Secondary schools need a small robot car on which pupils learn mechanics, wiring and C programming. It is a two-wheeled educational robot car, sold as a kit. Pupils build it with hand tools and a soldering iron, and rewire it for each exercise without solder. It then follows a taped line and stops before obstacles. About 2,000 kits are needed a year.

The drive is part of the lesson, so pupils must see it turn without taking anything apart. The car runs indoors on tables and board floors, and stands in a classroom storage bay between lessons. Its batteries must be of kinds sold in any shop, and must change without tools. A pupil must be able to stop the wheels by hand whatever the program does, also while the car is connected over USB.

The course material is written for controllers of the UNO pattern. The controller therefore keeps that outline (68.6 x 53.3 mm), its mounting holes and its socket positions at 2.54 mm pitch.

| Need | Target or limit |
|---|---|
| Storage bay, leads included | 200 x 200 x 200 mm |
| Mass with batteries | at most 600 g |
| Top speed on the level, with the supplied program | 0.25 to 0.40 m/s |
| Ramp | 10 degrees |
| Joints between floor boards | steps of 2 mm |
| Turning on the spot | within a 300 mm circle |
| Line | dark tape, 25 mm wide, on a pale floor |
| Obstacle | box 200 mm wide, centred in its path, seen from 100 to 500 mm |
| Push on the wiring area, car held by its middle | 20 N without cracking |
| Driving time on one set of batteries | 90 minutes |

---

### What the wheels must deliver

I size the drive for the full 600 g, or 5.9 N. With the weight a little behind the axle, about 4.4 N rests on the two driven wheels. I choose 55 mm tyres.

- Ramp: 5.9 N × sin 10° plus about 0.2 N of rolling drag is 1.2 N, or 0.017 N·m a wheel.
- 2 mm step: the wheels meet it at 22 degrees, so 4.4 N × sin 22° is 1.6 N, or 0.023 N·m a wheel.
- Speed: 0.25 to 0.40 m/s is 87 to 139 rpm.

The torque is small. Speed sets the gearing.

### Layout choices

| Question | Chosen | Alternative | Why it loses |
|---|---|---|---|
| Controller | on a deck above the AA pack | pack, controller and breadboard in one row | 58 + 69 + 35 = 162 mm, plus 19 mm of ranger ahead, leaves 19 mm for all gaps; the tail's lever also grows |
| Motors | side by side, along the car | end to end across it, each in line with its gear train | two motors with shafts and tabs take 74 mm and two gear trains 40 mm; the tyres leave 84 mm |
| Third support | ball caster | swivel wheel | it swings round at each reversal and pushes the tail off the line |
| Ranger | on the left wing, aimed 15 degrees inward | on the centreline | it would block the AA pack's way out |
| Motor supply | three AA cells | two AA cells | part-used at 1.3 V each they give 2.6 V; the driver needs 2.7 V |

The gearbox hangs from a clear plate, through a window in the black chassis. The gears show from the front and from below, through the open sides of the housing; from above the AA pack covers them.

### A gearbox with two outputs

A 130-size motor runs at 12,300 rpm on 3 V. An 8-tooth pinion drives a 34-tooth crown gear, which turns the motion through 90 degrees. Three 12:36 stages follow: 4.25 × 27 = 114.75:1. The wheel turns at 107 rpm, or 0.31 m/s. One stage fewer gives 0.93 m/s, and one more gives 0.10 m/s.

| Torque at one wheel | N·m |
|---|---|
| Needed, 2 mm step | 0.023 |
| Tyre slips, at a friction of 0.8 | 0.048 |
| Motor working, 1.07 mN·m × 114.75 × 0.65 | 0.080 |
| Motor at the driver's 1 A limit | 0.114 |

On each side the gears behind the pinion are module 0.5 on two shafts 12 mm apart, and all but the last spin loose on them. At the 1 A limit the last mesh carries 0.114 N·m / 9 mm = 12.7 N. At the tip of a final-gear tooth, 1.15 mm high, 0.84 mm thick and 3.5 mm wide, that gives 35 MPa. Acetal yields at about 65 MPa.

The output shaft is a 3 mm steel hexagon in brass eyelets. The wheel's centre stands 27.6 mm outside the outer eyelet. With a 20 N push on one wheel the shaft sees 22.2 N × 27.6 mm / 2.8 mm³ = 220 MPa, which cold-drawn steel carries, as it yields above 400 MPa. The wheel's hexagon socket carries the torque, and three sprung jaws hold it on.

### The tail that pupils push on

The chassis narrows to 11 mm rails beside the gearbox, and to 4 mm at its bolts. If these carried the breadboard alone, 20 N × 58 mm on one 11 mm rail of 16.5 mm³ would already give 70 MPa, about the strength of acrylic. The clear plate therefore runs back to 107 mm from the front edge and is bolted to the tail. Taken by the plate alone, bending at the gearbox bolts is 1,440 N·mm / 104 mm³ = 14 MPa. A push at the breadboard's rear edge makes it 17 MPa. Twist and the notches at the bolt holes add to this.

### One post length for three jobs

Eight equal posts, 23.5 mm long, carry the deck, the line sensor and the caster. Under the deck they leave room to lift the AA pack 4 mm off its pad and slide it forward, 1.6 mm below the controller's screws. Under the chassis they bring the sensor's lenses to 4.9 mm above the floor.

The three line heads stand 23 mm apart, less than the tape's width, so one is over it wherever it passes between the outer two. They lie 22 mm ahead of the axle, so steering moves them across the line. Under the chassis' front edge, 45 mm ahead, they would touch the foot of any ramp above about 6 degrees. When the tyres meet a 10 degree ramp, the axle is still 27.5 mm × tan 5° = 2.4 mm short of its foot, and the front lenses are 23.6 mm ahead of the axle. The ramp under them is 21.2 mm × tan 10° = 3.7 mm high, which leaves 1.2 mm. The heads' leads are cut 0.3 mm above the board, so the sensor's plugs pass over the middle one.

### Power, wiring and the stop

A 9 V block feeds the controller, whose step-down converter could not make 5 V from the 4.5 V pack. The driver chops each motor's current at 0.2 V / 0.2 ohm = 1 A. Two stalled motors can draw 2 A, and a breadboard contact is rated at 1 A, so each pole has two leads to separate strips. A 1.6 A resettable fuse protects the pack. A two-pole toggle cuts both of its poles, whatever feeds the controller. Of the controller, the model has the board, sockets and power jack; its processor, converter and USB socket aren't in it yet.

The line sensor's leads run through two clips under the gearbox. The ranger's and lamps' leads run through one under the deck, clear of the tyre.

### Pieces and how they are made

| Pieces | Material | Process | What it asks of the shape |
|---|---|---|---|
| Chassis, plates, deck, ranger bracket | acrylic, 3 mm | laser cutting; deck also tapped | flat outlines; a finger joint for the bracket |
| Posts | PA6 | turning | one diameter, a thread at each end |
| Gearbox housings, motor retainer | ABS | injection moulding | thin, even walls; draft on the housings |
| Gears, countershaft sleeve, caster | acetal | injection moulding | dished webs, lead-ins |
| Rims | ABS | injection moulding | thin web with ribs |
| Tyres | natural rubber | moulding | beads 1 mm under the rim's size |
| Shafts, shaft spacers | steel 11SMnPb30, nickel plated | sawing and turning | plain; shaft ends chamfered |
| Hubs | brass C360 | turning from hexagon bar | tapped M3 |
| Controller, line sensor | FR4 | circuit boards | UNO pattern for the controller |

At 2,000 kits a year the gears and housings repay moulds. The plates are outlines only and need none.

Motors, eyelets, caster ball, ranger, motor driver, breadboard, battery holders, switches, clips and screws are bought.

### Building and servicing it

1. Press in the eyelets, stack each side's gears, and close it with three screws.
2. Push in the motors until they hook, and clip the retainer over both.
3. Bolt the plate to the chassis, fit the toggle, and hang the gearbox.
4. Fit the line sensor, caster and wheels.
5. Fit the breadboard, deck, controller and ranger bracket.
6. With the cells out, solder the leads at the motors and the toggle. Then slide in the AA pack, set the 9 V box on its pad, and plug in the rest.

Both battery packs sit on hook-and-loop pads and come off by hand.

### Check against the brief

| Target | Verdict |
|---|---|
| 200 mm bay | met: 182 long, 171 wide, leads to about 160 high |
| 600 g | to be tested; estimate 450 g |
| 0.25 to 0.40 m/s | met at 3 V: 0.31 m/s running free, a little less on the floor |
| 10 degree ramp | met: the line heads clear a sharp foot by 1.2 mm; the torque is enough, 0.017 of 0.080 N·m, and well under the 0.048 N·m at which the tyres slip on the level |
| 2 mm steps | clearance met, 3.5 mm under the caster; crossing to be tested |
| 300 mm circle | met: about 240 mm |
| 25 mm line | spacing met: heads 23 mm apart; to be tested: sensing from 4.9 mm, and following the line with the heads 22 mm ahead of the axle |
| Obstacle, 100 to 500 mm | to be tested; the beam's axis meets the box 35 mm left and 72 mm right of its middle, at a slant |
| 20 N push | to be tested |
| 90 minutes | to be tested; the 9 V block gives at most 550 mAh / 100 mA = 5.5 h. The AA cells may run out first: running free, the motors take 2 × 0.15 A × 1.5 h = 0.45 Ah, and their draw on the floor must be measured |
| UNO pattern | met in outline, holes and sockets; 2.7 mm holes would do for the 2-56 screws, but the pattern has 3.2 mm, and the 4.2 mm screw heads still cover those |
| Drive visible | met, from the front and from below |
| Hand stop, also on USB | met: the toggle cuts both poles of the motors' only supply |
| Tool-free battery change | met: both packs lift off their pads |
| Hand tools; rewiring without solder | rewiring met: every signal and motor lead has a plug at the breadboard or controller; to be tested: pressing in eyelets, hubs and pinions by hand |

I accept these weak spots, except the last, which stays open:

- The speed limit lies in the program, which pulses the motors to 3 V. At the full 4.5 V the car would reach 0.46 m/s.
- The weight lies only about 20 mm behind the axle. A reversal within 0.1 s lifts the caster, so the program spreads speed changes over 0.2 s or more.
- The breadboard lies outside the three floor contacts. A push of about 4 N at its middle, or less toward its outer corner, tips a free-standing car, so pupils hold the tail while wiring.
- The ranger stands 19 mm ahead of the chassis, touches a wall first, and misses close obstacles on the right.
- There are no encoders, so speed is open loop.
- The line heads lead the axle by only 22 mm, or 0.07 s at 0.31 m/s, while a speed change takes 0.2 s or more. The car may run off a tight bend in the line. Before release, the tightest bend and the program's speed in it must be worked out; the 10 degree ramp lets the heads move forward by only about 6 mm.

design.py (build123d, millimetres) builds the pieces and their assembly, and ends with product, the parts list, where each made piece names the folder of its shop programs. Its other words: bodies: what moves as one, the first standing still; joins: how the copies of a body hold; joints: a tree, each at 0 in the pose drawn; couples: gears, screws, belts and cables; rolls: how it runs on the floor; cables: drawn only; order: each copy with the way it comes from, and how far; show: about six seconds of the product at work; along: threaded on before the wire is fixed; yearly: how many are made in a year; spec: the ratings, loads, sizes and flows of such a product; drives: what moves each axis. Part 1 of 3:

FILE: design.py
"""A two-wheeled teaching robot. +x is its left, -y its front; y = 0 is the chassis' front edge."""
import math

from build123d import *


# ---- Axle and wheels
AXLE_Y = 48.5
TRACK = 108
TYRE_D, TYRE_W, TYRE_SHOULDER = 55, 24, 3.5
TYRE_WALL, TYRE_STRETCH = 2.4, 1  # its beads are moulded smaller than the rim
TREAD_PITCHES, TREAD_DEEP, TREAD_GROOVE, TREAD_SLANT = 40, 0.7, 0.8, 12
TREAD_RINGS = (-7, -2.4, 2.4, 7)
RIM_D, RIM_W, RIM_BORE = 41, 23.6, 38.2
RIM_BAND_D, RIM_BAND_W, RIM_WEB = 42.4, 16, 1.6
RIM_HUB_D, RIM_HUB_L, RIM_GRIP, RIM_RIBS, RIM_RIB, RIM_RIB_H = 9, 20, 7, 6, 1.1, 7
RIM_PLAY, RIM_MOUTH, RIM_JAWS, RIM_SLIT, RIM_JAW_L, RIM_PINCH = 0.06, 3.8, 3, 1.5, 8, 0.1  # the socket slips on and drives; its slit mouth springs onto three flats with 11 N each, a push fit of about 30 N
AXLE_Z = TYRE_D / 2

# ---- Screws: 4-40 UNC, 2-56 UNC, 0-80 UNF as (thread, pitch, head, head height, nut across flats, nut height)
INCH = 25.4
NO4 = (2.84, INCH / 40, 5.5, 2, 6.35, 2.4)
NO2 = (2.18, INCH / 56, 4.2, 1.6, 4.8, 1.6)
NO0 = (1.52, INCH / 80, 2.9, 1.1, 4, 1.2)
HOLE4, HOLE0 = 3.3, 1.7
NUT_H = NO4[5]

# ---- Gearbox, in its own frame: X to the rear from the output shaft, Y up
DRAFT = 0.6
SHUT_OFF = 4  # the lean of edges along which the mould's halves close on each other
LEAD_IN = 0.3
PINION_PRESS, HUB_PRESS = 0.02, 0.08  # about 1 % strain each; a knurl or a hexagon carries the torque
MODULE, SHAFT_GAP = 0.5, 12
PINION_TEETH, CROWN_TEETH, SMALL_TEETH, LARGE_TEETH = 8, 34, 12, 36
# Profile shift, root radius and tip radius; the spur teeth are long enough to stay in mesh when the loose gears use up their bores' play
TOOTH = {PINION_TEETH: (0.3, 1.55, 2.55), SMALL_TEETH: (0.35, 2.5, 3.65), LARGE_TEETH: (-0.35, 8.25, 9.4)}
THINNING, CROWN_THINNING, ROOT_FILLET = 0.03, 0.08, 0.15
CROWN_R, CROWN_BACK, CROWN_TOP = (8.2, 9.3), 3.95, 12.1
STEP_FACE, STEP_L, STEP_1_AT, STEP_2_AT = 2.5, 7.1, 8.5, 12.3
FINAL_AT, FINAL_FACE, FINAL_WEB = 15.8, 3.5, 1.7
PINION_L, PINION_COLLAR = 5, 1.2
GEAR_BORE = 3.7
HEX_AF, HEX_L, HEX_AT = 3, 50, 1  # 3 mm hexagon, the standard for hobby wheels
COUNTER_D, COUNTER_L, COUNTER_AT, COUNTER_PLAY = 3.5, 28, 0.55, 0.25
SHAFT_CHAMFER = 0.4
HUB_AF, HUB_L, HUB_BORE, HUB_SCREW_AT, HUB_NOSE_D = 7.938, 5.4, 3.5, 3.3, 7.8
SPACER_D, SPACER_BORE, SPACER_L, SPACER_AT = 4.5, 3.6, 4.3, 4.05
SLEEVE_D, SLEEVE_L, SLEEVE_AT = 5.6, 3.3, 19.55
SLEEVE_RIM_D, SLEEVE_RIM_T = 6.6, 1
EYELET_D, EYELET_SEAT, EYELET_BORE, EYELET_L, EYELET_RIM, EYELET_T = 4.1, 4.04, 3.56, 3.1, 6, 0.3
CASE_HALF, CASE_WALL, CASE_FRONT = 11.5, 1.4, -11.5
CASE_POST_D, CASE_POST_Y, CASE_POST_X, CASE_SPLIT = 5.2, 8.8, (-8.8, 23), 13
CASE_PILOT, CASE_CLEAR, CASE_PIN = 2.15, 3, 2
SPINE, SPINE_BOSS, BOSS_D = 0.8, 3.6, 6.4
WALL_ROOT_R, BOSS_ROOT_R = CASE_WALL / 2, 0.4
FLANGE_IN, FLANGE_OUT, PANEL_IN, PANEL_OUT, PANEL_X = 23, 24.6, 26.4, 28, (-5.8, 20.2)
SIDE_BOSS_IN, SIDE_BOSS_OUT = 23.3, 29.8
HOOD_X, BULKHEAD_X, CRADLE_END = 18, 26, 40
SIDE_END, POCKET_X, POCKET_FLOOR, SEAM_RIB = 29.8, (27.1, 28.8), 17.3, 1.6
EAR_X, EAR_T, EAR_BOLT, EAR_R, EAR_ROOT = 6, 2, 32, 3.4, 14
ARM_T, ARM_W, ARM_STEP, HOOK_W, HOOK, HOOK_PLAY = 1.6, 11.6, 48, 7, 0.7, 0.25
RETAINER_X, RETAINER_L, RETAINER_T, RETAINER_REACH, RETAINER_SET, RETAINER_LEAD = 44, 6, 1.2, 14, 0.45, 0.5
MOTOR_D, MOTOR_FLATS, MOTOR_CAN, MOTOR_CAP = 20.1, 15.1, 20, 5  # motor size 130
MOTOR_BOSS, MOTOR_BOSS_H, MOTOR_SHAFT, MOTOR_SHAFT_L, MOTOR_TAB, MOTOR_TAB_L = 6.1, 1.6, 2, 9, 6.6, 3
MOTOR_X, MOTOR_Z, MOTOR_PLAY = 27.5, 8.15, 0.05
MOTOR_END = MOTOR_X + MOTOR_CAN + MOTOR_CAP
HUB_AT = FINAL_AT + FINAL_WEB
CASE_SCREWS = [(CASE_POST_X[0], -CASE_POST_Y), (CASE_POST_X[1], -CASE_POST_Y), (CASE_POST_X[1], CASE_POST_Y)]
CASE_DOWEL = (CASE_POST_X[0], CASE_POST_Y)
STAY_X, STAY_Y = (4, 8), -9.2
SHAFTS = [(0, 0), (SHAFT_GAP, 0)]

# ---- Plates, all of one acrylic sheet
SHEET = 3
WING_X, WING_Y, WING_HOLE = 75, 23, (65, 11.5)
WING_RELIEF = (66, 20.5)  # clears the tyre
FLARE_X, CHASSIS_L = 70, 146
WAIST_X, FLARE_Y = 40, (96, 110)
WINDOW = [(22, 12), (22, 31), (29, 35), (29, 45.5), (36, 49.5), (36, 59.5), (29, 63.5), (29, 79), (20, 85), (20, 103), (16, 107), (16, 119)]
PLATE_X, PLATE_FRONT, DECK_REAR, PLATE_R = 38, 4.5, 77, 3.5
PLATE_REAR = 107  # the gearbox plate bridges the window, and carries the chassis' tail
TAIL_BOLTS = [(s * 32, 101) for s in (1, -1)]
POST_D, POST_L = 6.35, 23.5
POST_THREAD = 9
DECK_POSTS = [(s * 34.5, y) for y in (8, 66) for s in (1, -1)]
SENSOR_POSTS = [(s * 29.5, 18) for s in (1, -1)]
EAR_BOLTS = [(s * EAR_BOLT, AXLE_Y + EAR_X) for s in (1, -1)]
CHASSIS_TOP = AXLE_Z + CASE_HALF
CHASSIS_Z = CHASSIS_TOP - SHEET
PLATE_TOP = CHASSIS_TOP + SHEET
DECK_Z = PLATE_TOP + NUT_H + POST_L
DECK_TOP = DECK_Z + SHEET
LOW_Z = CHASSIS_Z - POST_L

# ---- Caster
CASTER_Y, CASTER_HOLE_X, BALL_D, BALL_PLAY = 130, 14, 15, 0.15
CASTER_T, CASTER_WALL, CASTER_EAR_R, CASTER_LIP = 1.8, 1.6, 4, 4
CASTER_POSTS = [(s * CASTER_HOLE_X, CASTER_Y) for s in (1, -1)]

# ---- Boards
PITCH, PCB, PIN, PIN_HOLE, PIN_GRIP, PIN_L, PIN_TAIL = 2.54, 1.6, 0.64, 1, 0.62, 6, 2.8
BAR, SOCKET_H, PLUG_L = 2.5, 8.5, 14
CONTROLLER_Y, CONTROLLER_GAP, BOARD_SPACER_BORE = 5.5, 1.6, 2.4
CONTROLLER_Z = DECK_TOP + CONTROLLER_GAP
CONTROLLER_TOP = CONTROLLER_Z + PCB
# Arduino UNO R3 outline, hole places and socket strips (x, y of the front contact, contacts); the heads of the 2-56 screws cover the holes
UNO_OUTLINE = [(-26.67, 68.58), (-26.67, 2.54), (-24.13, 2.54), (-21.59, 0), (11.18, 0), (13.72, 2.54), (25.15, 2.54), (26.67, 4.06), (26.67, 68.58)]
UNO_HOLES, UNO_HOLE_D = [(-19.05, 2.54), (8.89, 2.54), (24.13, 53.34), (-24.13, 54.61)], 3.2
UNO_STRIPS = {"analogue": (-24.13, 5.08, 6), "power": (-24.13, 22.86, 8), "low": (24.13, 5.08, 8), "high": (24.13, 26.92, 10)}
JACK_AT, JACK_FRONT, JACK_AXIS, JACK_DEEP = (-17.6, 56.4), 13.7, 6.5, 9.5  # DC socket 5.5 x 2.1
ICSP_AT = (1.27, 3.68)  # as on the UNO R3, with pin 1 in the rear row on the digital side
ICSP_PINS = [(ICSP_AT[0] + u, ICSP_AT[1] + v) for u in (-PITCH, 0, PITCH) for v in (-PITCH / 2, PITCH / 2)]
JACK_TABS = [(0, 0, 0), (0, 6, 0), (-4.7, 3, 90)]
BARREL_L, GRIP_D, GRIP_L, RELIEF_L = 13, 9.5, 22, 8
SENSOR_X, SENSOR_Y, SENSOR_CORNER = 33, (4, 31), 4
SENSOR_Z = LOW_Z - PCB
HEADS = [(k * 23, AXLE_Y - 22) for k in (-1, 0, 1)]  # near enough to the axle to clear the foot of a 10 degree ramp
HEAD_PINS = [(x, y) for y in (-1.8, 1.8) for x in (-1.27, 1.27)]
LAMPS = [(x + 2, 8.8) for x, _ in HEADS]
TRIMMER_AT, TRIMMER_PINS = (14, 16.5), [(-PITCH, -PITCH / 2), (0, PITCH / 2), (PITCH, -PITCH / 2)]
SENSOR_HEADER_Y, HEADER_BACK, HEADER_RISE = 18.5, 1.5, 1.8
DRIVER_L, DRIVER_W, DRIVER_ROWS, DRIVER_PINS = 8 * PITCH, 5 * PITCH, 4 * PITCH, 8  # 0.8 x 0.5 in carrier

# ---- Breadboard, 170 points
TAPE = 1
BREAD_AT, BREAD_L, BREAD_W, BREAD_H, BREAD_COLUMNS, BREAD_ROWS = (43, 126.5), 47, 35, 8.5, 17, 5
BREAD_TOP = CHASSIS_TOP + TAPE + BREAD_H
RESISTOR_H = 13

# ---- Batteries
HOLDER_Y, HOLDER_L, HOLDER_W, HOLDER_H, HOLDER_WALL, HOLDER_R = 14.5, 58, 47, 16, 1.3, 6
CELL_D, CELL_L, CELL_PITCH, CELL_Z = 14.3, 50.3, 15, 8.45  # AA cells
HOLDER_PAD, HOLDER_PAD_L, HOLDER_LIFT = 1, 15, 4  # a small square of hook and loop, and the lift that parts it
HOLDER_Z = PLATE_TOP + HOLDER_PAD
FUSE_D, FUSE_T, FUSE_SPAN, FUSE_LEAD, FUSE_REACH = 8.9, 3, 5.1, 0.5, 9  # radial resettable fuse
POTTING_X, POTTING_H, POTTING_T = (-18.5, -3), 6.5, 4.8
BOX_AT, BOX_TURN, BOX_L, BOX_W, BOX_H, BOX_WALL, BOX_PAD = (-49.5, 130), 37, 68, 33, 21, 1.5, 2
BOX_SWITCH, BOX_THROW = (28, 6), 3
BOX_SEAM, BOX_CATCH_X, BOX_CATCH_Z = 4, 12, 10
BLOCK_L, BLOCK_W, BLOCK_H = 48.5, 26.5, 17.5  # 6LR61 block

# ---- Ranger bracket, in its own frame: x along the plate, y to the rear, z up from the foot's underside
BRACKET_AIM, FOOT_W, FOOT_L, FOOT_HOLE_Y, FOOT_SPACER_D = -15, 38, 22, 17, 12
FACE_W, FACE_H, FACE_SHOULDER, FINGER_X, FINGER_W, FINGER_PLAY = 50, 47, 24, 9, 8, 0.3
RANGER_Z, RANGER_L, RANGER_H, RANGER_T, RANGER_SCREWS = 35.5, 45, 20, 1.2, (41, 17)  # HC-SR04
CAN_X, CAN_D, CAN_L, CAN_HOLE = 13, 16, 12, 16.6
RANGER_PIN_Z = RANGER_Z - 8.3
LED_X, LED_Z, LED_HOLE, LED_SEAT, LED_LEAD = 11.5, 13.5, 6.5, 4.5, 8

# ---- Motor switch, a miniature toggle with an M6 x 0.75 bush, and the capacitor on its outputs
TOGGLE_AT, TOGGLE_HOLE, TOGGLE_KEY = (-26, 114), 6.2, 0.8
TOGGLE_D, TOGGLE_BUSH, TOGGLE_PIVOT, TOGGLE_L, TOGGLE_W, TOGGLE_H = 6, 9, 6.9, 13.2, 12.2, 9.7
TOGGLE_LEVER, TOGGLE_TIP, TOGGLE_TILT, TOGGLE_LUGS, TOGGLE_LUG_L = 11.1, 3, 12.5, (4.7, 4.8), 4.2
TOGGLE_NUT = (TOGGLE_D, 0.75, None, None, 8, 2)
RESERVOIR_D, RESERVOIR_L, RESERVOIR_LEAD = 6.3, 11, 0.5

# ---- Wires
WIRE_D, WIRE_PITCH, WIRE_BEND = 1.4, 1.5, 5
CLIP_L, CLIP_BASE, CLIP_ROOM, CLIP_WALL = 10, 1, (6.4, 3), 0.8
GEARBOX_CLIPS_Y, DECK_CLIP_AT = (AXLE_Y + EAR_X, 80), (28.2, 42)
GEARBOX_LANES = {"line VCC": 1, "line GND": 2, "line R": 5, "line M": 4, "line L": 7}
DECK_LANES = ("ranger GND", "red anode", "green anode", "red cathode", "green cathode", "ranger VCC", "ranger ECHO", "ranger TRIG")
RANGER_LEAD_TURN = 45  # toward the deck's clip
LOW = (Align.CENTER, Align.CENTER, Align.MIN)
HIGH = (Align.CENTER, Align.CENTER, Align.MAX)


def both_sides(half):
    """A closed outline from its +x half."""
    return half + [(-x, y) for x, y in reversed(half)]


def row(count):
    """Contact places at 2.54 mm pitch about their middle."""
    return [(k - (count - 1) / 2) * PITCH for k in range(count)]


def polar(radius, angle):
    return radius * math.cos(angle), radius * math.sin(angle)


# ======== Laser-cut plates
def make_chassis():
    outline = [(WING_X, 0), (WING_X, WING_Y), (WING_RELIEF[0] + 3, WING_Y), WING_RELIEF, (WAIST_X, WING_RELIEF[1]), (WAIST_X, FLARE_Y[0]), (FLARE_X, FLARE_Y[1]), (FLARE_X, CHASSIS_L)]
    with BuildPart() as chassis:
        with BuildSketch() as plan:
            Polygon(*both_sides(outline), align=None)
            fillet([v for v in plan.vertices() if v.Y > WING_Y + 1], 5)
            fillet([v for v in plan.vertices() if v.Y < WING_Y + 1 and abs(v.X) < WING_X - 1], 2)
            fillet([v for v in plan.vertices() if abs(v.X) > WING_X - 0.1], 1)
        extrude(amount=SHEET)
        with BuildSketch() as window:
            Polygon(*both_sides(WINDOW), align=None)
            fillet(window.vertices(), 2)
        extrude(amount=SHEET, mode=Mode.SUBTRACT)
        with Locations(*DECK_POSTS, *SENSOR_POSTS, *CASTER_POSTS, *TAIL_BOLTS, *both_sides([WING_HOLE])):
            Hole(HOLE4 / 2)
        with BuildSketch(), Locations(TOGGLE_AT):
            Circle(TOGGLE_HOLE / 2)
            with Locations((TOGGLE_HOLE / 2, 0)):
                Rectangle(1, TOGGLE_KEY, mode=Mode.SUBTRACT)  # key for the switch's bush
        extrude(amount=SHEET, mode=Mode.SUBTRACT)
    return chassis.part


def plate_outline(rear):
    with BuildSketch() as plan:
        with Locations((0, (PLATE_FRONT + rear) / 2)):
            RectangleRounded(2 * PLATE_X, rear - PLATE_FRONT, PLATE_R)
    return plan.sketch


def make_gearbox_plate():
    with BuildPart() as plate:
        extrude(plate_outline(PLATE_REAR), SHEET)
        with Locations(*DECK_POSTS, *SENSOR_POSTS, *EAR_BOLTS, *TAIL_BOLTS):
            Hole(HOLE4 / 2)
    return plate.part


CONTROLLER_SCREWS = [(x, y + CONTROLLER_Y) for x, y in UNO_HOLES]


def make_deck():
    with BuildPart() as deck:
        extrude(plate_outline(DECK_REAR), SHEET)
        with Locations(*DECK_POSTS):
            Hole(HOLE4 / 2)
        with Locations(*CONTROLLER_SCREWS):
            Hole(NO2[0] / 2)  # tapped 2-56, right through; the screws carry only the board
    return deck.part


def make_ranger_plate():
    outline = [(FOOT_W / 2, 0), (FOOT_W / 2, FACE_SHOULDER), (FACE_W / 2, FACE_SHOULDER), (FACE_W / 2, FACE_H)]
    with BuildPart() as plate:
        with BuildSketch() as face:
            Polygon(*both_sides(outline), align=None)
            fillet([v for v in face.vertices() if v.Y > 1], 1.5)
            with Locations((FINGER_X, SHEET / 2), (-FINGER_X, SHEET / 2)):
                Rectangle(FINGER_W + FINGER_PLAY, SHEET, mode=Mode.SUBTRACT)
            with Locations((0, RANGER_Z)):
                with GridLocations(2 * CAN_X, 0, 2, 1):
                    Circle(CAN_HOLE / 2, mode=Mode.SUBTRACT)
                with GridLocations(*RANGER_SCREWS, 2, 2):
                    Circle(1.1, mode=Mode.SUBTRACT)
                with Locations((0, 7.3)):
                    SlotOverall(11, 4.6, mode=Mode.SUBTRACT)  # for the crystal
            with Locations((0, RANGER_PIN_Z)):
                SlotOverall(11, 3, mode=Mode.SUBTRACT)  # for the header's solder joints
            with Locations((LED_X, LED_Z), (-LED_X, LED_Z)):
                Circle(LED_HOLE / 2, mode=Mode.SUBTRACT)
        extrude(amount=SHEET)
    return plate.part


def make_ranger_foot():
    with BuildPart() as foot:
        with BuildSketch() as plan:
            with Locations((0, (SHEET + FOOT_L) / 2)):
                Rectangle(FOOT_W, FOOT_L - SHEET)
            fillet(plan.vertices().group_by(Axis.Y)[-1], 1.5)
            with Locations((FINGER_X, SHEET / 2), (-FINGER_X, SHEET / 2)):
                Rectangle(FINGER_W, SHEET)
            with Locations((0, FOOT_HOLE_Y)):
                Circle(HOLE4 / 2, mode=Mode.SUBTRACT)
        extrude(amount=SHEET)
    return foot.part


def make_ranger_spacer():
    with BuildPart() as spacer:
        Cylinder(FOOT_SPACER_D / 2, SHEET, align=LOW)
        Hole(HOLE4 / 2)
    return spacer.part


def make_post():
    with BuildPart() as post:
        Cylinder(POST_D / 2, POST_L, align=LOW)
        chamfer(post.edges().filter_by(GeomType.CIRCLE), 0.3)
        Hole((NO4[0] - NO4[1]) / 2)
        with Locations((0, 0, 0), (0, 0, POST_L - POST_THREAD)):
            Cylinder(NO4[0] / 2, POST_THREAD, align=LOW, mode=Mode.SUBTRACT)  # tapped 4-40 at both ends
    return post.part


# ======== Gears
def involute(angle):
    return math.tan(angle) - angle


def half_tooth(teeth, radius):
    """Half the angle that a 20 degree involute tooth takes up at this radius."""
    pressure, pitch_r, shift = math.radians(20), MODULE * teeth / 2, TOOTH[teeth][0]
    thick = MODULE * (math.pi / 2 + 2 * shift * math.tan(pressure)) - THINNING
    return thick / (2 * pitch_r) + involute(pressure) - involute(math.acos(min(1, pitch_r * math.cos(pressure) / radius)))


def gear_outline(teeth, turn=0):
    """A spur gear with a tooth at the angle turn."""
    _, root, tip = TOOTH[teeth]
    foot = max(root, MODULE * teeth / 2 * math.cos(math.radians(20)))
    flank = [(r, half_tooth(teeth, r)) for r in (foot, (foot + tip) / 2, tip)]
    step, heel = 2 * math.pi / teeth, math.asin(foot * math.sin(flank[0][1]) / root)  # a tooth keeps its full thickness down to the root
    with BuildSketch() as gear:
        with BuildLine():
            for k in range(teeth):
                mid = math.radians(turn) + k * step
                for side in (-1, 1):
                    ThreePointArc(*[polar(r, mid + side * a) for r, a in flank])
                    if foot > root:
                        Line(polar(root, mid + side * heel), polar(foot, mid + side * flank[0][1]))
                Line(polar(tip, mid - flank[2][1]), polar(tip, mid + flank[2][1]))
                Line(polar(root, mid + heel), polar(root, mid + step - heel))
        make_face()
        if teeth == LARGE_TEETH:
            fillet([v for v in gear.vertices() if math.hypot(v.X, v.Y) < root + 0.01], ROOT_FILLET)
    return gear.sketch


def make_pinion():
    with BuildPart() as pinion:
        extrude(gear_outline(PINION_TEETH), PINION_L - PINION_COLLAR)
        Cylinder(2, PINION_COLLAR, align=HIGH)
        with Locations(Location((0, 0, -PINION_COLLAR), (180, 0, 0))):
            CounterSinkHole((MOTOR_SHAFT - PINION_PRESS) / 2, MOTOR_SHAFT / 2 + 0.2, counter_sink_angle=60)
    return pinion.part


CROWN_ROOT = MOTOR_Z - TOOTH[PINION_TEETH][2] - 0.15 - CROWN_BACK
CROWN_TIP = CROWN_ROOT + 1


def crown_section(radius):
    """The rack tooth that the motor's pinion rolls on at this radius of the crown."""
    rolling = radius * PINION_TEETH / CROWN_TEETH
    slope = math.tan(math.acos(MODULE * PINION_TEETH / 2 * math.cos(math.radians(20)) / rolling))
    half = math.pi * radius / CROWN_TEETH - rolling * half_tooth(PINION_TEETH, rolling) - CROWN_THINNING / 2
    level = MOTOR_Z - rolling - CROWN_BACK
    side = [(half + (level - z) * slope, z) for z in (CROWN_ROOT, CROWN_TIP)]
    with BuildSketch(Plane.YZ.offset(radius)) as section:
        Polygon(*both_sides(side), align=None)
    return section.sketch


def make_crown_gear():
    length = CROWN_TOP - CROWN_BACK
    with BuildPart() as tooth:
        loft([crown_section(r) for r in CROWN_R], ruled=True)
    with BuildPart() as crown:
        Cylinder(CROWN_R[1] + 0.1, CROWN_ROOT, align=LOW)
        with PolarLocations(0, CROWN_TEETH, 180 / CROWN_TEETH):
            add(tooth.part)
        extrude(gear_outline(SMALL_TEETH, 180 / SMALL_TEETH), length)
        with Locations((0, 0, length)):
            CounterSinkHole(GEAR_BORE / 2, GEAR_BORE / 2 + 0.15, counter_sink_angle=36)
    return crown.part


def make_step_gear():
    with BuildPart() as gear:
        extrude(gear_outline(LARGE_TEETH), STEP_FACE)
        with Locations((0, 0, STEP_FACE)):
            Cylinder(7, 1, align=HIGH, mode=Mode.SUBTRACT)  # dished to an even wall
        extrude(gear_outline(SMALL_TEETH), STEP_L)
        with Locations((0, 0, STEP_L)):
            CounterSinkHole(GEAR_BORE / 2, GEAR_BORE / 2 + 0.15, counter_sink_angle=36)
    return gear.part


def make_final_gear():
    with BuildPart() as gear:
        extrude(gear_outline(LARGE_TEETH), FINAL_FACE)
        with BuildSketch(Plane.XY.offset(FINAL_WEB)):
            Circle(7)
            RegularPolygon(HUB_AF / 2 + 1.1, 6, major_radius=False, mode=Mode.SUBTRACT)
            RegularPolygon((HUB_AF - HUB_PRESS) / 2, 6, major_radius=False)  # grips the hub's hexagon
        extrude(amount=FINAL_FACE, mode=Mode.SUBTRACT)
        chamfer(gear.edges().group_by(Axis.Z)[-1].filter_by(lambda e: math.hypot(e.center().X, e.center().Y) < HUB_AF / 2), LEAD_IN)
        with Locations((0, 0, FINAL_WEB)):
            CounterSinkHole(GEAR_BORE / 2, GEAR_BORE / 2 + LEAD_IN, counter_sink_angle=90)
    return gear.part


# ======== Shafts and what they carry
def make_hex_shaft():
    corner = HEX_AF / math.sqrt(3)
    with BuildPart() as shaft:
        with BuildSketch():
            RegularPolygon(HEX_AF / 2, 6, major_radius=False)
        extrude(amount=HEX_L)
        with BuildSketch(Plane.XZ):
            end = corner - SHAFT_CHAMFER
            Polygon((0, 0), (end, 0), (end + 1, 1), (end + 1, HEX_L - 1), (end, HEX_L), (0, HEX_L), align=None)
        revolve(axis=Axis.Z, mode=Mode.INTERSECT)
    return shaft.part


def make_countershaft():
    with BuildPart() as shaft:
        Cylinder(COUNTER_D / 2, COUNTER_L, align=LOW)
        chamfer(shaft.edges().filter_by(GeomType.CIRCLE), SHAFT_CHAMFER)
    return shaft.part


def make_hub():
    with BuildPart() as hub:
        with BuildSketch():
            RegularPolygon(HUB_AF / 2, 6, major_radius=False)
        extrude(amount=HUB_L)
        Cone(HUB_NOSE_D / 2, HUB_NOSE_D / 2 + HUB_L, HUB_L, align=LOW, mode=Mode.INTERSECT)  # leads into the final gear
        Cone(HUB_NOSE_D / 2 + HUB_L, HUB_NOSE_D / 2, HUB_L, align=LOW, mode=Mode.INTERSECT)  # the corners clear the side housing when the hub bears on its eyelet
        with Locations(Rot(X=180)):
            CounterSinkHole(HUB_BORE / 2, HUB_BORE / 2 + LEAD_IN, counter_sink_angle=90)
        with Locations(Location((0, 0, HUB_SCREW_AT), (-90, 0, 0))):
            Cylinder(1.5, HUB_AF, align=LOW, mode=Mode.SUBTRACT)  # tapped M3
    return hub.part


def make_shaft_spacer():
    with BuildPart() as spacer:
        Cylinder(SPACER_D / 2, SPACER_L, align=LOW)
        Hole(SPACER_BORE / 2)
    return spacer.part


def make_countershaft_sleeve():
    with BuildPart() as sleeve:
        Cylinder(SLEEVE_D / 2, SLEEVE_L - SLEEVE_RIM_T, align=LOW)
        chamfer(sleeve.edges().sort_by(Axis.Z)[0], 0.4)  # clears the final gear's teeth
        with Locations((0, 0, SLEEVE_L)):
            Cylinder(SLEEVE_RIM_D / 2, SLEEVE_RIM_T, align=HIGH)
            CounterSinkHole(GEAR_BORE / 2, GEAR_BORE / 2 + LEAD_IN, counter_sink_angle=90)
    return sleeve.part


# ======== Gearbox housings
def lean(height, draft=DRAFT):
    return height * math.tan(math.radians(draft))


def taper_post(d, height, down=False):
    """A round post that narrows away from z = 0."""
    ends = (d / 2, d / 2 - lean(height))
    with BuildPart() as post:
        Cone(*(ends[::-1] if down else ends), height, align=HIGH if down else LOW)
    return post.part


def mouth(d):
    """What the lead-in takes from a hole that runs down from z = 0."""
    with BuildPart() as cone:
        Cone(d / 2 - LEAD_IN, d / 2 + LEAD_IN, 2 * LEAD_IN, align=HIGH)
    return cone.part


def taper_block(x0, x1, y0, y1, z0, z1):
    """A wall that narrows from z0 toward z1."""
    with BuildPart() as block:
        for z, less in ((z0, 0), (z1, 2 * lean(abs(z1 - z0)))):
            with BuildSketch(Plane.XY.offset(z)):
                with Locations(((x0 + x1) / 2, (y0 + y1) / 2)):
                    Rectangle(x1 - x0 - less, y1 - y0 - less)
        loft(ruled=True)
    return block.part


def motor_room(more, start, end, opens=0):
    """The can's outline, larger by more, from X = start to end; the first face has draft toward +Z or -Z, where the pocket opens."""
    with BuildPart() as room:
        with BuildSketch(Plane.YZ.offset(start - 1)):
            with Locations((0, MOTOR_Z)):
                Circle(MOTOR_D / 2 + more)
                Rectangle(2 * MOTOR_D, MOTOR_FLATS + 2 * more, mode=Mode.INTERSECT)
        extrude(amount=end - start + 1)
        split(bisect_by=Plane((start, 0, MOTOR_Z - opens * MOTOR_FLATS / 2), z_dir=(1, 0, lean(opens))))
    return room.part


def wall_root(start, end):
    """The radius between the spine and a wall that stands to the right of the line from start to end."""
    run, size = Vector(end) - Vector(start), SPINE + WALL_ROOT_R + 0.1
    with BuildPart() as root:
        with BuildSketch(Plane(start, x_dir=(-run.Y, run.X, 0), z_dir=run)) as section:
            Polygon((-CASE_WALL / 2, 0), (size, 0), (size, SPINE), (-lean(SPINE), SPINE), (-lean(size), size), (-CASE_WALL / 2, size), align=None)
            fillet(section.vertices().sort_by_distance((0, SPINE))[0], WALL_ROOT_R)
        extrude(amount=run.length)
    return root.part


def make_centre_housing():
    inner, front = CASE_HALF - CASE_WALL, CASE_FRONT + CASE_WALL
    with BuildPart() as case:
        with BuildSketch():
            with Locations(((CASE_FRONT + 1 + CRADLE_END) / 2 - 0.25, 0)):
                Rectangle(CRADLE_END - CASE_FRONT - 1.5, 2 * CASE_HALF - 2)
            with Locations((HOOD_X + 0.5, 0)):
                Rectangle(5, 8, mode=Mode.SUBTRACT)
        extrude(amount=SPINE)
        # Flanges along the top, bottom and front; the hoods over the pinions run on into the motor cradle
        add(taper_block(CASE_POST_X[0], HOOD_X + 1, inner - 0.4, CASE_HALF - 0.4, 0, 3))
        add(taper_block(CASE_POST_X[0], HOOD_X + 1, inner, CASE_HALF, 0, SEAM_RIB))
        add(taper_block(CASE_POST_X[0], HOOD_X + 1, -CASE_HALF, -inner, 0, 5))
        add(taper_block(CASE_FRONT, front, -CASE_POST_Y, CASE_POST_Y, 0, 5))
        add(taper_block(HOOD_X, CRADLE_END, inner, CASE_HALF, 0, MOTOR_Z))
        add(taper_block(HOOD_X, CRADLE_END, -CASE_HALF, -inner, 0, MOTOR_Z))
        add(taper_block(BULKHEAD_X, MOTOR_X + 0.6, -inner - 0.5, inner + 0.5, 0, MOTOR_Z))
        add(wall_root((front, CASE_POST_Y), (front, -CASE_POST_Y)))
        add(wall_root((CASE_POST_X[0], -inner), (CRADLE_END - 1, -inner)))
        add(wall_root((CRADLE_END - 1, inner), (CASE_POST_X[1], inner)))
        add(wall_root((CASE_POST_X[1], inner - 0.4), (CASE_POST_X[0], inner - 0.4)))
        add(wall_root((BULKHEAD_X, -inner - 0.5), (BULKHEAD_X, inner + 0.5)))
        for x in (31, 35, CRADLE_END - 1.3):
            add(taper_block(x, x + 1.2, -inner - 0.5, inner + 0.5, 0, MOTOR_Z - 2))
        add(motor_room(MOTOR_PLAY, MOTOR_X, CRADLE_END + 1, 1), mode=Mode.SUBTRACT)
        with Locations(Location((BULKHEAD_X - 1, 0, MOTOR_Z), (0, 90, 0))):
            Cylinder(MOTOR_BOSS / 2 + MOTOR_PLAY, 4, align=LOW, mode=Mode.SUBTRACT)
        with Locations(*CASE_SCREWS, CASE_DOWEL):
            add(taper_post(CASE_POST_D, CASE_SPLIT))
        add(taper_block(*STAY_X, -CASE_HALF + 0.1, STAY_Y, 0, CASE_SPLIT))
        with Locations(*SHAFTS):
            add(taper_post(BOSS_D, SPINE_BOSS))
        fillet(case.edges(Select.LAST).filter_by(GeomType.CIRCLE).filter_by_position(Axis.Z, SPINE - 0.01, SPINE + 0.01), BOSS_ROOT_R)
        with Locations(*[(x, y, SPINE_BOSS) for x, y in SHAFTS]):
            Hole(EYELET_SEAT / 2, EYELET_L + 0.05)
            add(mouth(EYELET_SEAT), mode=Mode.SUBTRACT)
        with Locations(*[(x, y, CASE_SPLIT) for x, y in (*CASE_SCREWS, CASE_DOWEL)]):
            add(taper_post(CASE_PILOT, CASE_SPLIT, down=True), mode=Mode.SUBTRACT)
            add(mouth(CASE_PILOT), mode=Mode.SUBTRACT)
        mirror(about=Plane.XY)
    return case.part


def side_ear():
    """The lug by which the gearbox hangs; its top runs on from the housing's."""
    with BuildPart() as ear:
        with BuildSketch(Plane.XZ.offset(-CASE_HALF)):
            with BuildLine():
                Polyline((EAR_X - EAR_ROOT / 2, PANEL_OUT), (EAR_X - EAR_ROOT / 2 - 0.2, FLANGE_IN), (EAR_X + EAR_ROOT / 2 + 0.2, FLANGE_IN), (EAR_X + EAR_ROOT / 2, PANEL_OUT))
                CenterArc((EAR_X, EAR_BOLT), EAR_R, 0, 180)
            make_hull()
        extrude(amount=EAR_T + 1)
        add(taper_block(-10, 22, CASE_HALF - EAR_T - 0.2, CASE_HALF, FLANGE_IN, EAR_BOLT + 5), mode=Mode.INTERSECT)
    return ear.part


def side_ear_slot():
    """The bolt's slot, a wedge that widens on all four sides toward the flange; it notches the panel beside the ear."""
    top = EAR_BOLT + HOLE4 / 2
    with BuildPart() as slot:
        with BuildSketch(Plane.XZ):
            with BuildLine():
                crown = CenterArc((EAR_X, EAR_BOLT), HOLE4 / 2, SHUT_OFF, 180 - 2 * SHUT_OFF)
                spread = lean((crown @ 0).Y - FLANGE_IN, SHUT_OFF)
                Polyline(crown @ 1, ((crown @ 1).X - spread, FLANGE_IN), ((crown @ 0).X + spread, FLANGE_IN), crown @ 0)
            make_face()
        extrude(amount=-2 * CASE_HALF)
        with BuildSketch(Plane.YZ), Locations((CASE_HALF - EAR_T / 2 - 0.1, FLANGE_IN)):
            Trapezoid(EAR_T + 0.4 + 2 * lean(top - FLANGE_IN, SHUT_OFF), top + 1 - FLANGE_IN, 90 - SHUT_OFF, align=(Align.CENTER, Align.MIN))
        extrude(amount=2 * EAR_X, mode=Mode.INTERSECT)
    return slot.part


def make_left_housing():
    inner, arm_in = CASE_HALF - CASE_WALL, MOTOR_Z + MOTOR_FLATS / 2 + MOTOR_PLAY
    with BuildPart() as case:
        # Flange, with the raised panel that carries the shafts
        with BuildSketch(Plane.XY.offset(FLANGE_IN)) as flange:
            with Locations(((CASE_FRONT + SIDE_END) / 2, 0)):
                Rectangle(SIDE_END - CASE_FRONT, 2 * CASE_HALF)
            fillet(flange.vertices().group_by(Axis.X)[0], 2.5)
        extrude(amount=FLANGE_OUT - FLANGE_IN, taper=DRAFT)
        add(taper_block(*PANEL_X, -CASE_HALF, CASE_HALF, FLANGE_IN, PANEL_OUT))
        add(taper_block(PANEL_X[0] + CASE_WALL, PANEL_X[1] - CASE_WALL, -inner, inner, FLANGE_IN, PANEL_IN), mode=Mode.SUBTRACT)
        with BuildSketch(Plane.XZ):  # gussets
            Polygon((PANEL_X[1] - 0.3, FLANGE_OUT - 0.2), (PANEL_X[1] + 5.5, FLANGE_OUT - 0.2), (PANEL_X[1] - 0.3, PANEL_OUT - 0.5), align=None)
            Polygon((PANEL_X[0] + 0.3, FLANGE_OUT - 0.2), (PANEL_X[0] + 0.3, PANEL_OUT - 0.5), (PANEL_X[0] - 4.5, FLANGE_OUT - 0.2), align=None)
        with Locations((0, 4.5, 0), (0, -4.5, 0)):
            add(extrude(amount=0.5, both=True, mode=Mode.PRIVATE))
        add(side_ear())
        add(side_ear_slot(), mode=Mode.SUBTRACT)
        # Bulkhead, motor cradle and the arm that hooks behind the motor
        with BuildSketch(Plane.XZ):
            Polygon((BULKHEAD_X + 0.3, MOTOR_Z), (SIDE_END + lean(FLANGE_IN - MOTOR_Z, SHUT_OFF), MOTOR_Z), (SIDE_END, FLANGE_IN), (BULKHEAD_X + 0.1, FLANGE_IN), align=None)
        bulkhead = extrude(amount=CASE_HALF, both=True, mode=Mode.PRIVATE)
        add(bulkhead & taper_block(0, CRADLE_END, -CASE_HALF, CASE_HALF, FLANGE_IN, MOTOR_Z))
        add(taper_block(*POCKET_X, -inner, inner, FLANGE_OUT, POCKET_FLOOR), mode=Mode.SUBTRACT)
        cradle = motor_room(1.2, MOTOR_X + 0.3, CRADLE_END + 1) & taper_block(MOTOR_X - 1, CRADLE_END, -15, 15, MOTOR_Z, FLANGE_IN)
        add(cradle - taper_block(MOTOR_X - 2, CRADLE_END + 1, -7, 7, FLANGE_IN, 0))
        with BuildSketch(Plane.XY.offset(arm_in)):
            with Locations((MOTOR_X, 0)):
                Rectangle(ARM_STEP - MOTOR_X, ARM_W, align=(Align.MIN, Align.CENTER))
        extrude(amount=ARM_T)
        with BuildSketch(Plane.XZ):
            back = MOTOR_END + HOOK_PLAY
            Polygon((ARM_STEP - 1, arm_in), (back, arm_in), (back, arm_in - HOOK), (back + 0.8, arm_in - HOOK), (back + 3, arm_in + 0.4), (back + 3, arm_in + 2.2), (ARM_STEP - 1, arm_in + 2.2), align=None)
        extrude(amount=HOOK_W / 2, both=True)
        add(motor_room(MOTOR_PLAY, MOTOR_X, CRADLE_END + 1, -1), mode=Mode.SUBTRACT)
        with Locations(Location((BULKHEAD_X - 1, 0, MOTOR_Z), (0, 90, 0))):
            Cylinder(MOTOR_BOSS / 2 + MOTOR_PLAY, 4, align=LOW, mode=Mode.SUBTRACT)
        # Hoods, posts and stay reach in to the centre housing
        add(taper_block(HOOD_X, BULKHEAD_X + 1, inner, CASE_HALF, FLANGE_IN, CASE_SPLIT))
        add(taper_block(HOOD_X, BULKHEAD_X + 1, -CASE_HALF, -inner, FLANGE_IN, CASE_SPLIT))
        with Locations(*[(x, y, FLANGE_IN) for x, y in (*CASE_SCREWS, CASE_DOWEL)]):
            add(taper_post(CASE_POST_D, FLANGE_IN - CASE_SPLIT, down=True))
        add(taper_block(*STAY_X, -CASE_HALF + 0.1, STAY_Y, PANEL_IN + 0.2, CASE_SPLIT))
        with Locations((sum(STAY_X) / 2, -inner, PANEL_OUT)):
            Hole(0.7, 1)  # cores the panel over the stay
        with Locations((*CASE_DOWEL, CASE_SPLIT)):
            Cylinder(CASE_PIN / 2, 2.5, align=HIGH)
        chamfer(case.edges().filter_by(GeomType.CIRCLE).filter_by(lambda e: abs(e.radius - CASE_PIN / 2) < 0.01).sort_by(Axis.Z)[0], 0.3)
        with Locations((*CASE_DOWEL, FLANGE_OUT)):
            add(taper_post(CASE_CLEAR, FLANGE_OUT - CASE_SPLIT - CASE_WALL, down=True), mode=Mode.SUBTRACT)
        with Locations(*[(x, y, FLANGE_OUT) for x, y in CASE_SCREWS]):
            add(taper_post(CASE_CLEAR, FLANGE_OUT - CASE_SPLIT, down=True), mode=Mode.SUBTRACT)
        # Bearing bosses; a lip keeps the countershaft in
        with Locations(*[(x, y, PANEL_IN) for x, y in SHAFTS]):
            add(taper_post(BOSS_D, PANEL_IN - SIDE_BOSS_IN, down=True))
        with Locations(*[(x, y, PANEL_OUT) for x, y in SHAFTS]):
            Cone(3.6, 3.2, SIDE_BOSS_OUT - PANEL_OUT, align=LOW)
        with Locations(*[(x, y, SIDE_BOSS_IN) for x, y in SHAFTS]):
            Cylinder(EYELET_SEAT / 2, EYELET_L + 0.1, align=LOW, mode=Mode.SUBTRACT)
            add(mouth(EYELET_SEAT), rotation=(180, 0, 0), mode=Mode.SUBTRACT)
        for (x, y), end in zip(SHAFTS, (SIDE_BOSS_OUT, COUNTER_AT + COUNTER_L + COUNTER_PLAY)):
            with Locations((x, y, end)):
                Cone(EYELET_SEAT / 2, GEAR_BORE / 2 + 0.05, end - SIDE_BOSS_IN - EYELET_L - 0.1, align=HIGH, mode=Mode.SUBTRACT)
                Cylinder(1.1, 4, mode=Mode.SUBTRACT)
    return case.part


def make_right_housing():
    with BuildPart() as case:
        add(make_left_housing())
        mirror(about=Plane.XZ, mode=Mode.REPLACE)
    return case.part


def make_motor_retainer():
    """The jaws are set toward the web: their stiff roots clear the cans by 0.3, and their tips spring 0.25 onto them."""
    centre, web = MOTOR_Z - RETAINER_SET, MOTOR_Z - MOTOR_FLATS / 2 - MOTOR_PLAY
    with BuildPart() as room:
        for z, more in ((0, 0), (RETAINER_L / 2 - 2 * RETAINER_LEAD, 0), (RETAINER_L / 2, RETAINER_LEAD)):  # flares to a lead-in
            with BuildSketch(Plane.XY.offset(z)):
                with Locations((centre, 0)):
                    Circle(MOTOR_D / 2 + more)
                with Locations((web, 0)):
                    Rectangle(RETAINER_REACH, 2 * MOTOR_D, align=(Align.MIN, Align.CENTER), mode=Mode.INTERSECT)
        loft(ruled=True)
        mirror(about=Plane.XY)
        mirror(about=Plane.YZ)
    with BuildPart() as clip:
        with BuildSketch():
            with GridLocations(2 * centre, 0, 2, 1):
                Circle(MOTOR_D / 2 + RETAINER_T)
            Rectangle(2 * RETAINER_REACH, 2 * MOTOR_D, mode=Mode.INTERSECT)
        extrude(amount=RETAINER_L / 2, both=True)
        add(room.part, mode=Mode.SUBTRACT)
    return clip.part


# ======== Wheels and caster
RIM_SOCKET_END = HEX_AT + HEX_L - TRACK / 2


def make_rim():
    half, band = RIM_W / 2, RIM_BAND_W / 2
    outside = [(RIM_BAND_D / 2 - lean(band, 1), band), (RIM_D / 2, band), (RIM_D / 2 - lean(half - band, 1), half)]
    lip, depth = RIM_BORE / 2 + lean(half, 1), RIM_HUB_L + RIM_SOCKET_END - RIM_GRIP
    with BuildPart() as rim:
        with BuildSketch(Plane.XZ) as section:
            Polygon((RIM_BAND_D / 2, 0), *outside, (lip, half), (RIM_BORE / 2, RIM_WEB), (0, RIM_WEB), (0, 0), (RIM_BORE / 2, 0),
                    (lip, -half), *[(r, -z) for r, z in reversed(outside)], align=None)
            fillet([v for v in section.vertices() if abs(v.X - RIM_BORE / 2) < 0.01], 0.7)
        revolve(axis=Axis.Z)
        add(taper_post(RIM_HUB_D, RIM_HUB_L, down=True))
        with PolarLocations(0, RIM_RIBS):
            add(taper_block(RIM_HUB_D / 2 - 1, RIM_BORE / 2 + 0.6, -RIM_RIB / 2, RIM_RIB / 2, 0, -RIM_RIB_H))
        with Locations((0, 0, RIM_WEB)):
            Cone(1.9, 2.1, RIM_WEB - RIM_SOCKET_END - 1.5, align=HIGH, mode=Mode.SUBTRACT)  # cores out the hub
        with BuildSketch(Plane.XY.offset(RIM_SOCKET_END)):
            RegularPolygon((HEX_AF + RIM_PLAY) / 2, 6, major_radius=False)  # for the 3 mm hexagon shaft
        extrude(amount=-RIM_GRIP, mode=Mode.SUBTRACT)
        with Locations((0, 0, -RIM_HUB_L)):
            add(taper_post(RIM_MOUTH, depth), mode=Mode.SUBTRACT)
            add(mouth(RIM_MOUTH), rotation=(180, 0, 0), mode=Mode.SUBTRACT)
        with BuildSketch(Plane.XZ.shift_origin((0, 0, -RIM_HUB_L))) as slit:
            Trapezoid(RIM_SLIT, RIM_JAW_L, 90 - DRAFT, align=(Align.CENTER, Align.MIN))
            fillet(slit.vertices().group_by(Axis.Y)[-1], 0.42 * RIM_SLIT)
        with PolarLocations(0, RIM_JAWS):
            add(extrude(amount=RIM_HUB_D, mode=Mode.PRIVATE), mode=Mode.SUBTRACT)
        with BuildSketch(Plane.YZ):  # a rib along each jaw, which rises to a pad near the mouth
            grip, flat, wall = HEX_AF / 2 - RIM_PINCH, (HEX_AF + RIM_PLAY) / 2, RIM_MOUTH / 2 + 0.1
            Polygon(*[(y, z - RIM_HUB_L) for y, z in ((wall, 0.4), (wall, depth), (flat, depth), (flat, 4), (grip, 2.6), (grip, 1.6))], align=None)
        with PolarLocations(0, RIM_JAWS):
            add(extrude(amount=0.6, both=True, mode=Mode.PRIVATE))
    return rim.part


def tyre_hollow():
    """The air space between the beads."""
    with BuildPart() as hollow:
        with BuildSketch(Plane.XZ) as section:
            crown, wall = TYRE_D / 2 - TYRE_WALL, TYRE_W / 2 - TYRE_WALL
            Polygon((0, -RIM_BAND_W / 2), (RIM_BAND_D / 2 + 0.2, -RIM_BAND_W / 2), (RIM_BAND_D / 2 + 1.2, -wall), (crown, -wall),
                    (crown, wall), (RIM_BAND_D / 2 + 1.2, wall), (RIM_BAND_D / 2 + 0.2, RIM_BAND_W / 2), (0, RIM_BAND_W / 2), align=None)
            fillet(section.vertices().group_by(Axis.X)[-1], 1.5)
        revolve(axis=Axis.Z)
    return hollow.part


def tyre_carcass():
    """The tyre's outside with its tread."""
    radius, half = TYRE_D / 2, TYRE_W / 2
    with BuildPart() as carcass:
        with BuildSketch(Plane.XZ) as section:
            bead = (RIM_D - TYRE_STRETCH) / 2
            Polygon((bead, -half + 0.4), (bead + 1.5, -half), (radius, -half), (radius, half), (bead + 1.5, half), (bead, half - 0.4), align=None)
            fillet(section.vertices().group_by(Axis.X)[-1], TYRE_SHOULDER)
            with Locations(*[(radius, z) for z in TREAD_RINGS]):
                Rectangle(2 * TREAD_DEEP, TREAD_GROOVE, mode=Mode.SUBTRACT)
        revolve(axis=Axis.Z)
        edges = (-half, *TREAD_RINGS, half)
        cuts = []
        for k, (z0, z1) in enumerate(zip(edges, edges[1:])):  # rows of blocks, each half a pitch on from the last
            slant = TREAD_SLANT * (0, 1, 1, 1, 0)[k]
            groove = Location((radius + 0.6 - TREAD_DEEP / 2, 0, (z0 + z1) / 2), (slant, 0, 0)) * Solid.make_box(1, TREAD_GROOVE, z1 - z0, Plane((-0.8, -TREAD_GROOVE / 2, (z0 - z1) / 2)))
            cuts += [Rot(Z=(n + k / 2) * 360 / TREAD_PITCHES) * groove for n in range(TREAD_PITCHES)]
        add(cuts, mode=Mode.SUBTRACT)
    return carcass.part


def make_tyre():
    with BuildPart() as tyre:
        add(tyre_carcass())
        add(tyre_hollow(), mode=Mode.SUBTRACT)
    return tyre.part


BALL_ROOM = BALL_D / 2 + BALL_PLAY
CASTER_SPLIT = LOW_Z - CASTER_T - BALL_D / 2  # over the ball's centre


def caster_flange():
    with BuildSketch() as flange:
        Circle(BALL_ROOM + CASTER_WALL + 0.5)
        SlotCenterToCenter(2 * CASTER_HOLE_X, 2 * CASTER_EAR_R)
        with GridLocations(2 * CASTER_HOLE_X, 0, 2, 1):
            Circle(HOLE4 / 2, mode=Mode.SUBTRACT)
    return flange.sketch


def make_caster_cup():
    with BuildPart() as cup:
        extrude(caster_flange(), CASTER_T)
        with Locations((0, 0, -CASTER_SPLIT - BALL_PLAY + 0.02)):  # the ball bears on the dome's crown
            Sphere(BALL_ROOM + CASTER_WALL)
            Sphere(BALL_ROOM, mode=Mode.SUBTRACT)
        split(bisect_by=Plane.XY)
    return cup.part


def make_caster_cover():
    with BuildPart() as cover:
        extrude(caster_flange(), -CASTER_T)
        with Locations((0, 0, -CASTER_SPLIT)):
            Sphere(BALL_ROOM + CASTER_WALL, arc_size1=-90, arc_size2=0, align=HIGH)
            Cylinder(BALL_ROOM + CASTER_WALL, CASTER_SPLIT, align=LOW)
            Sphere(BALL_ROOM, arc_size1=-90, arc_size2=0, align=HIGH, mode=Mode.SUBTRACT)
            Cone(BALL_ROOM, BALL_ROOM + 0.1, CASTER_SPLIT, align=LOW, mode=Mode.SUBTRACT)
        split(bisect_by=Plane.XY.offset(-CASTER_SPLIT - CASTER_LIP))
    return cover.part


# ======== Circuit boards, bare
def strip_pins(name):
    x, y, count = UNO_STRIPS[name]
    return [(x, y + k * PITCH) for k in range(count)]


def make_controller_board():
    with BuildPart() as board:
        with BuildSketch():
            Polygon(*UNO_OUTLINE, align=None)
            with Locations(*UNO_HOLES):
                Circle(UNO_HOLE_D / 2, mode=Mode.SUBTRACT)
            with Locations(*[at for name in UNO_STRIPS for at in strip_pins(name)], *ICSP_PINS):
                Circle(PIN_HOLE / 2, mode=Mode.SUBTRACT)
            with Locations(*[Location((JACK_AT[0] + x, JACK_AT[1] + y), turn) for x, y, turn in JACK_TABS]):
                SlotOverall(3, 1, mode=Mode.SUBTRACT)
        extrude(amount=PCB)
    return board.part


SENSOR_OUTLINE = both_sides([(SENSOR_X - SENSOR_CORNER, SENSOR_Y[0]), (SENSOR_X, SENSOR_Y[0] + SENSOR_CORNER), (SENSOR_X, SENSOR_Y[1])])

def make_line_sensor_board():
    with BuildPart() as board:
        with BuildSketch():
            Polygon(*SENSOR_OUTLINE, align=None)
            with Locations(*SENSOR_POSTS):
                Circle(HOLE4 / 2, mode=Mode.SUBTRACT)
            with Locations(*[(x, SENSOR_HEADER_Y) for x in row(5)], *[(x + u, y + v) for x, y in HEADS for u, v in HEAD_PINS]):
                Circle(PIN_HOLE / 2, mode=Mode.SUBTRACT)
            with Locations(*[(x + u, y) for x, y in LAMPS for u in row(2)]):
                Circle(0.45, mode=Mode.SUBTRACT)
            with Locations(*[(TRIMMER_AT[0] + u, TRIMMER_AT[1] + v) for u, v in TRIMMER_PINS]):
                Circle(0.4, mode=Mode.SUBTRACT)
        extrude(amount=PCB)
    return board.part


# ======== Bought: fasteners
def pan_screw(size, length):
    thread, pitch, head, high = size[:4]
    with BuildPart() as screw:
        Cylinder(head / 2, high, align=LOW)
        fillet(screw.edges().sort_by(Axis.Z)[-1], 0.55 * high)
        Cylinder(thread / 2, length, align=HIGH)
        chamfer(screw.edges().sort_by(Axis.Z)[0], 0.7 * pitch)
        with Locations((0, 0, high)), PolarLocations(0, 2, angular_range=180):
            Box(0.55 * head, 0.13 * head, 0.6 * high, align=HIGH, mode=Mode.SUBTRACT)  # cross recess
    return screw.part


def hex_nut(size):
    thread, flats, high = size[0], size[4], size[5]
    with BuildPart() as nut:
        with BuildSketch():
            RegularPolygon(flats / 2, 6, major_radius=False)
        extrude(amount=high)
        with BuildSketch(Plane.XZ):
            Polygon((thread / 2, 0), (flats / 2, 0), (0.6 * flats, 0.06 * flats), (0.6 * flats, high - 0.06 * flats), (flats / 2, high), (thread / 2, high), align=None)
        revolve(axis=Axis.Z, mode=Mode.INTERSECT)
    return nut.part


def make_set_screw():
    with BuildPart() as screw:
        Cylinder(1.5, 3, align=HIGH)
        chamfer(screw.edges().sort_by(Axis.Z)[0], 0.36)
        with BuildSketch():
            RegularPolygon(0.75, 6, major_radius=False)
        extrude(amount=-1.2, mode=Mode.SUBTRACT)
    return screw.part


def make_board_spacer():
    with BuildPart() as spacer:
        Cylinder(NO2[2] / 2, CONTROLLER_GAP, align=LOW)
        Hole(BOARD_SPACER_BORE / 2)
    return spacer.part


def make_eyelet():
    with BuildPart() as eyelet:
        Cylinder(EYELET_RIM / 2, EYELET_T, align=LOW)
        Cylinder(EYELET_D / 2, EYELET_L, align=HIGH)
        chamfer(eyelet.edges().sort_by(Axis.Z)[0], 0.12)
        fillet(eyelet.edges().filter_by(GeomType.CIRCLE).filter_by_position(Axis.Z, -0.01, 0.01).sort_by(SortBy.RADIUS)[0], 0.2)
        Hole(EYELET_BORE / 2)
        fillet(eyelet.edges().group_by(Axis.Z)[-1].sort_by(SortBy.RADIUS)[0], 0.5)  # the drawn mouth leads the shaft in
    return eyelet.part


def make_ball():
    with BuildPart() as ball:
        Sphere(BALL_D / 2)
    return ball.part


# ======== Bought: motor
def motor_outline():
    with BuildSketch() as outline:
        Circle(MOTOR_D / 2)
        Rectangle(MOTOR_D + 1, MOTOR_FLATS, mode=Mode.INTERSECT)
    return outline.sketch


def make_motor():
    """Can and end cap of the bought motor."""
    length = MOTOR_CAN + MOTOR_CAP
    with BuildPart() as motor:
        extrude(motor_outline(), -MOTOR_CAN)
        fillet(motor.faces().sort_by(Axis.Z)[-1].edges(), 0.9)
        with BuildSketch(Plane.XY.offset(-MOTOR_CAN)):  # end cap with the brushes
            offset(motor_outline(), -0.1)
        extrude(amount=-MOTOR_CAP)
        with Locations((0, 0, -MOTOR_CAN)), GridLocations(3.4, MOTOR_FLATS, 2, 2):
            Box(1.4, 1.2, 2.6, align=LOW, mode=Mode.SUBTRACT)  # notches beside the tongues that are staked into the cap
        with Locations((0, 0, -2)), GridLocations(MOTOR_D, 0, 2, 1):
            Box(1.6, 2.6, 1.8, align=HIGH, mode=Mode.SUBTRACT)  # lances that stop the magnets
        Cylinder(MOTOR_BOSS / 2, MOTOR_BOSS_H, align=LOW)
        with Locations((0, 0, MOTOR_BOSS_H)):
            Hole(MOTOR_SHAFT / 2 + 0.02, MOTOR_BOSS_H + MOTOR_CAN)
        with Locations((0, 0, -length)):
            Cylinder(MOTOR_BOSS / 2, 1.5, align=HIGH)  # rear bearing
            with GridLocations(2 * MOTOR_TAB, 0, 2, 1):
                Box(0.4, 2, MOTOR_TAB_L, align=HIGH)  # terminals
    return motor.part


def make_motor_shaft():
    with BuildPart() as shaft:
        with Locations((0, 0, MOTOR_SHAFT_L)):
            Cylinder(MOTOR_SHAFT / 2, MOTOR_SHAFT_L + MOTOR_CAN - 0.1, align=HIGH)
        chamfer(shaft.edges().sort_by(Axis.Z)[-1], 0.2)
        with Locations((0, 0, MOTOR_SHAFT_L - 0.5)), PolarLocations(MOTOR_SHAFT / 2 - 0.07, 10):
            Box(0.15, 0.15, PINION_L - 1, rotation=(0, 0, 45), align=HIGH)  # straight knurl, whose crests bite into the pinion
    return shaft.part


# ======== Bought: connectors and the parts that stand on the boards
def socket_strip(count):
    with BuildPart() as strip:
        Box(BAR, count * PITCH, SOCKET_H, align=LOW)
        with Locations(*[(0, y, 0) for y in row(count)]):
            Box(0.3, PIN, PIN_TAIL, align=HIGH)
            with Locations((0, 0, SOCKET_H)):
                Box(PIN_GRIP, PIN_GRIP, PIN_L + 0.5, align=HIGH, mode=Mode.SUBTRACT)
                Box(1.3, 1.3, 0.8, align=HIGH, mode=Mode.SUBTRACT)
    return strip.part


def make_sensor_header():
    with BuildPart() as header:
        with Locations((0, HEADER_BACK + BAR / 2, 0)):
            Box(5 * PITCH, BAR, HEADER_RISE + BAR / 2, align=LOW)
        with Locations(*[(x, 0, HEADER_RISE) for x in row(5)]):
            Box(PIN, PIN, HEADER_RISE + PIN_TAIL, align=HIGH)
            with Locations((0, -PIN / 2, 0)):
                Box(PIN, PIN / 2 + HEADER_BACK + BAR + PIN_L, PIN, align=(Align.CENTER, Align.MIN, Align.CENTER))
    return header.part


def make_pin_plug():
    with BuildPart() as plug:
        Box(BAR, BAR, PLUG_L, align=LOW)
        Box(PIN, PIN, PIN_L, align=HIGH)
        with Locations((0, -BAR / 2, 4.5)):
            Box(1.3, 0.8, 2.5, mode=Mode.SUBTRACT)  # latch window
    return plug.part


def make_socket_plug():
    with BuildPart() as plug:
        Box(BAR, BAR, PLUG_L, align=LOW)
        Box(PIN_GRIP, PIN_GRIP, PIN_L + 1, align=LOW, mode=Mode.SUBTRACT)
        with Locations((0, -BAR / 2, 4.5)):
            Box(1.3, 0.8, 2.5, mode=Mode.SUBTRACT)
    return plug.part


def make_power_jack():
    with BuildPart() as jack:
        with BuildSketch(Plane.XZ.offset(0.8)):
            Rectangle(9, JACK_AXIS, align=(Align.CENTER, Align.MIN))
            with Locations((0, JACK_AXIS)):
                Circle(4.1)
        extrude(amount=-JACK_FRONT - 0.8)
        with Locations((0, JACK_FRONT, 0)):
            Box(9, 3.5, 11, align=(Align.CENTER, Align.MAX, Align.MIN))
        with Locations(Location((0, JACK_FRONT, JACK_AXIS), (90, 0, 0))):
            Cylinder(2.74, JACK_DEEP, align=LOW, mode=Mode.SUBTRACT)
            with Locations((0, 0, 1)):
                Cylinder(1, JACK_DEEP, align=LOW)  # centre pin
        with Locations(*[Location((x, y, 0), (0, 0, turn)) for x, y, turn in JACK_TABS]):
            Box(2.4, 0.5, PIN_TAIL, align=HIGH)
    return jack.part


def make_jack_contacts():
    """The centre pin's tag, riveted on the socket's back, and the switch contact's blade at its side."""
    with BuildPart() as contacts:
        with BuildSketch(Plane.XZ.offset(0.8)):
            Rectangle(2.4, JACK_AXIS, align=(Align.CENTER, Align.MIN))
            with Locations((0, JACK_AXIS)):
                Circle(2.1)
        extrude(amount=0.4)
        with Locations(Location((0, -1.2, JACK_AXIS), (90, 0, 0))):
            Cylinder(1.1, 0.5, align=LOW)
            Cylinder(0.6, 0.5, align=LOW, mode=Mode.SUBTRACT)
        with Locations((JACK_TABS[2][0] - 0.05, JACK_TABS[2][1], 0)):
            Box(0.5, 2.4, JACK_AXIS + 2.5, align=LOW)
    return contacts.part


def make_plug_barrel():
    with BuildPart() as barrel:
        Cylinder(2.75, BARREL_L - 1, align=LOW)
        with Locations((0, 0, BARREL_L)):
            Cylinder(3.8, 1, align=HIGH)
        Cylinder(1.05, JACK_DEEP, align=LOW, mode=Mode.SUBTRACT)
    return barrel.part


def make_plug_grip():
    with BuildPart() as grip:
        Cylinder(GRIP_D / 2, GRIP_L, align=LOW)
        fillet(grip.edges().filter_by(GeomType.CIRCLE), 0.8)
        with Locations((0, 0, GRIP_L)):
            Cone(3.2, 2.2, RELIEF_L, align=LOW)
    return grip.part


def make_line_head():
    with BuildPart() as head:
        Box(4.9, 6.4, 4.6, align=HIGH)
        with Locations((0, 1.6, -4.6), (0, -1.6, -4.6)):
            Sphere(1.4)  # emitter and receiver
        with Locations(*HEAD_PINS):
            Box(0.5, 0.5, PCB + 0.3, align=LOW)  # cut short, as the sensor's plugs pass over the middle head
    return head.part
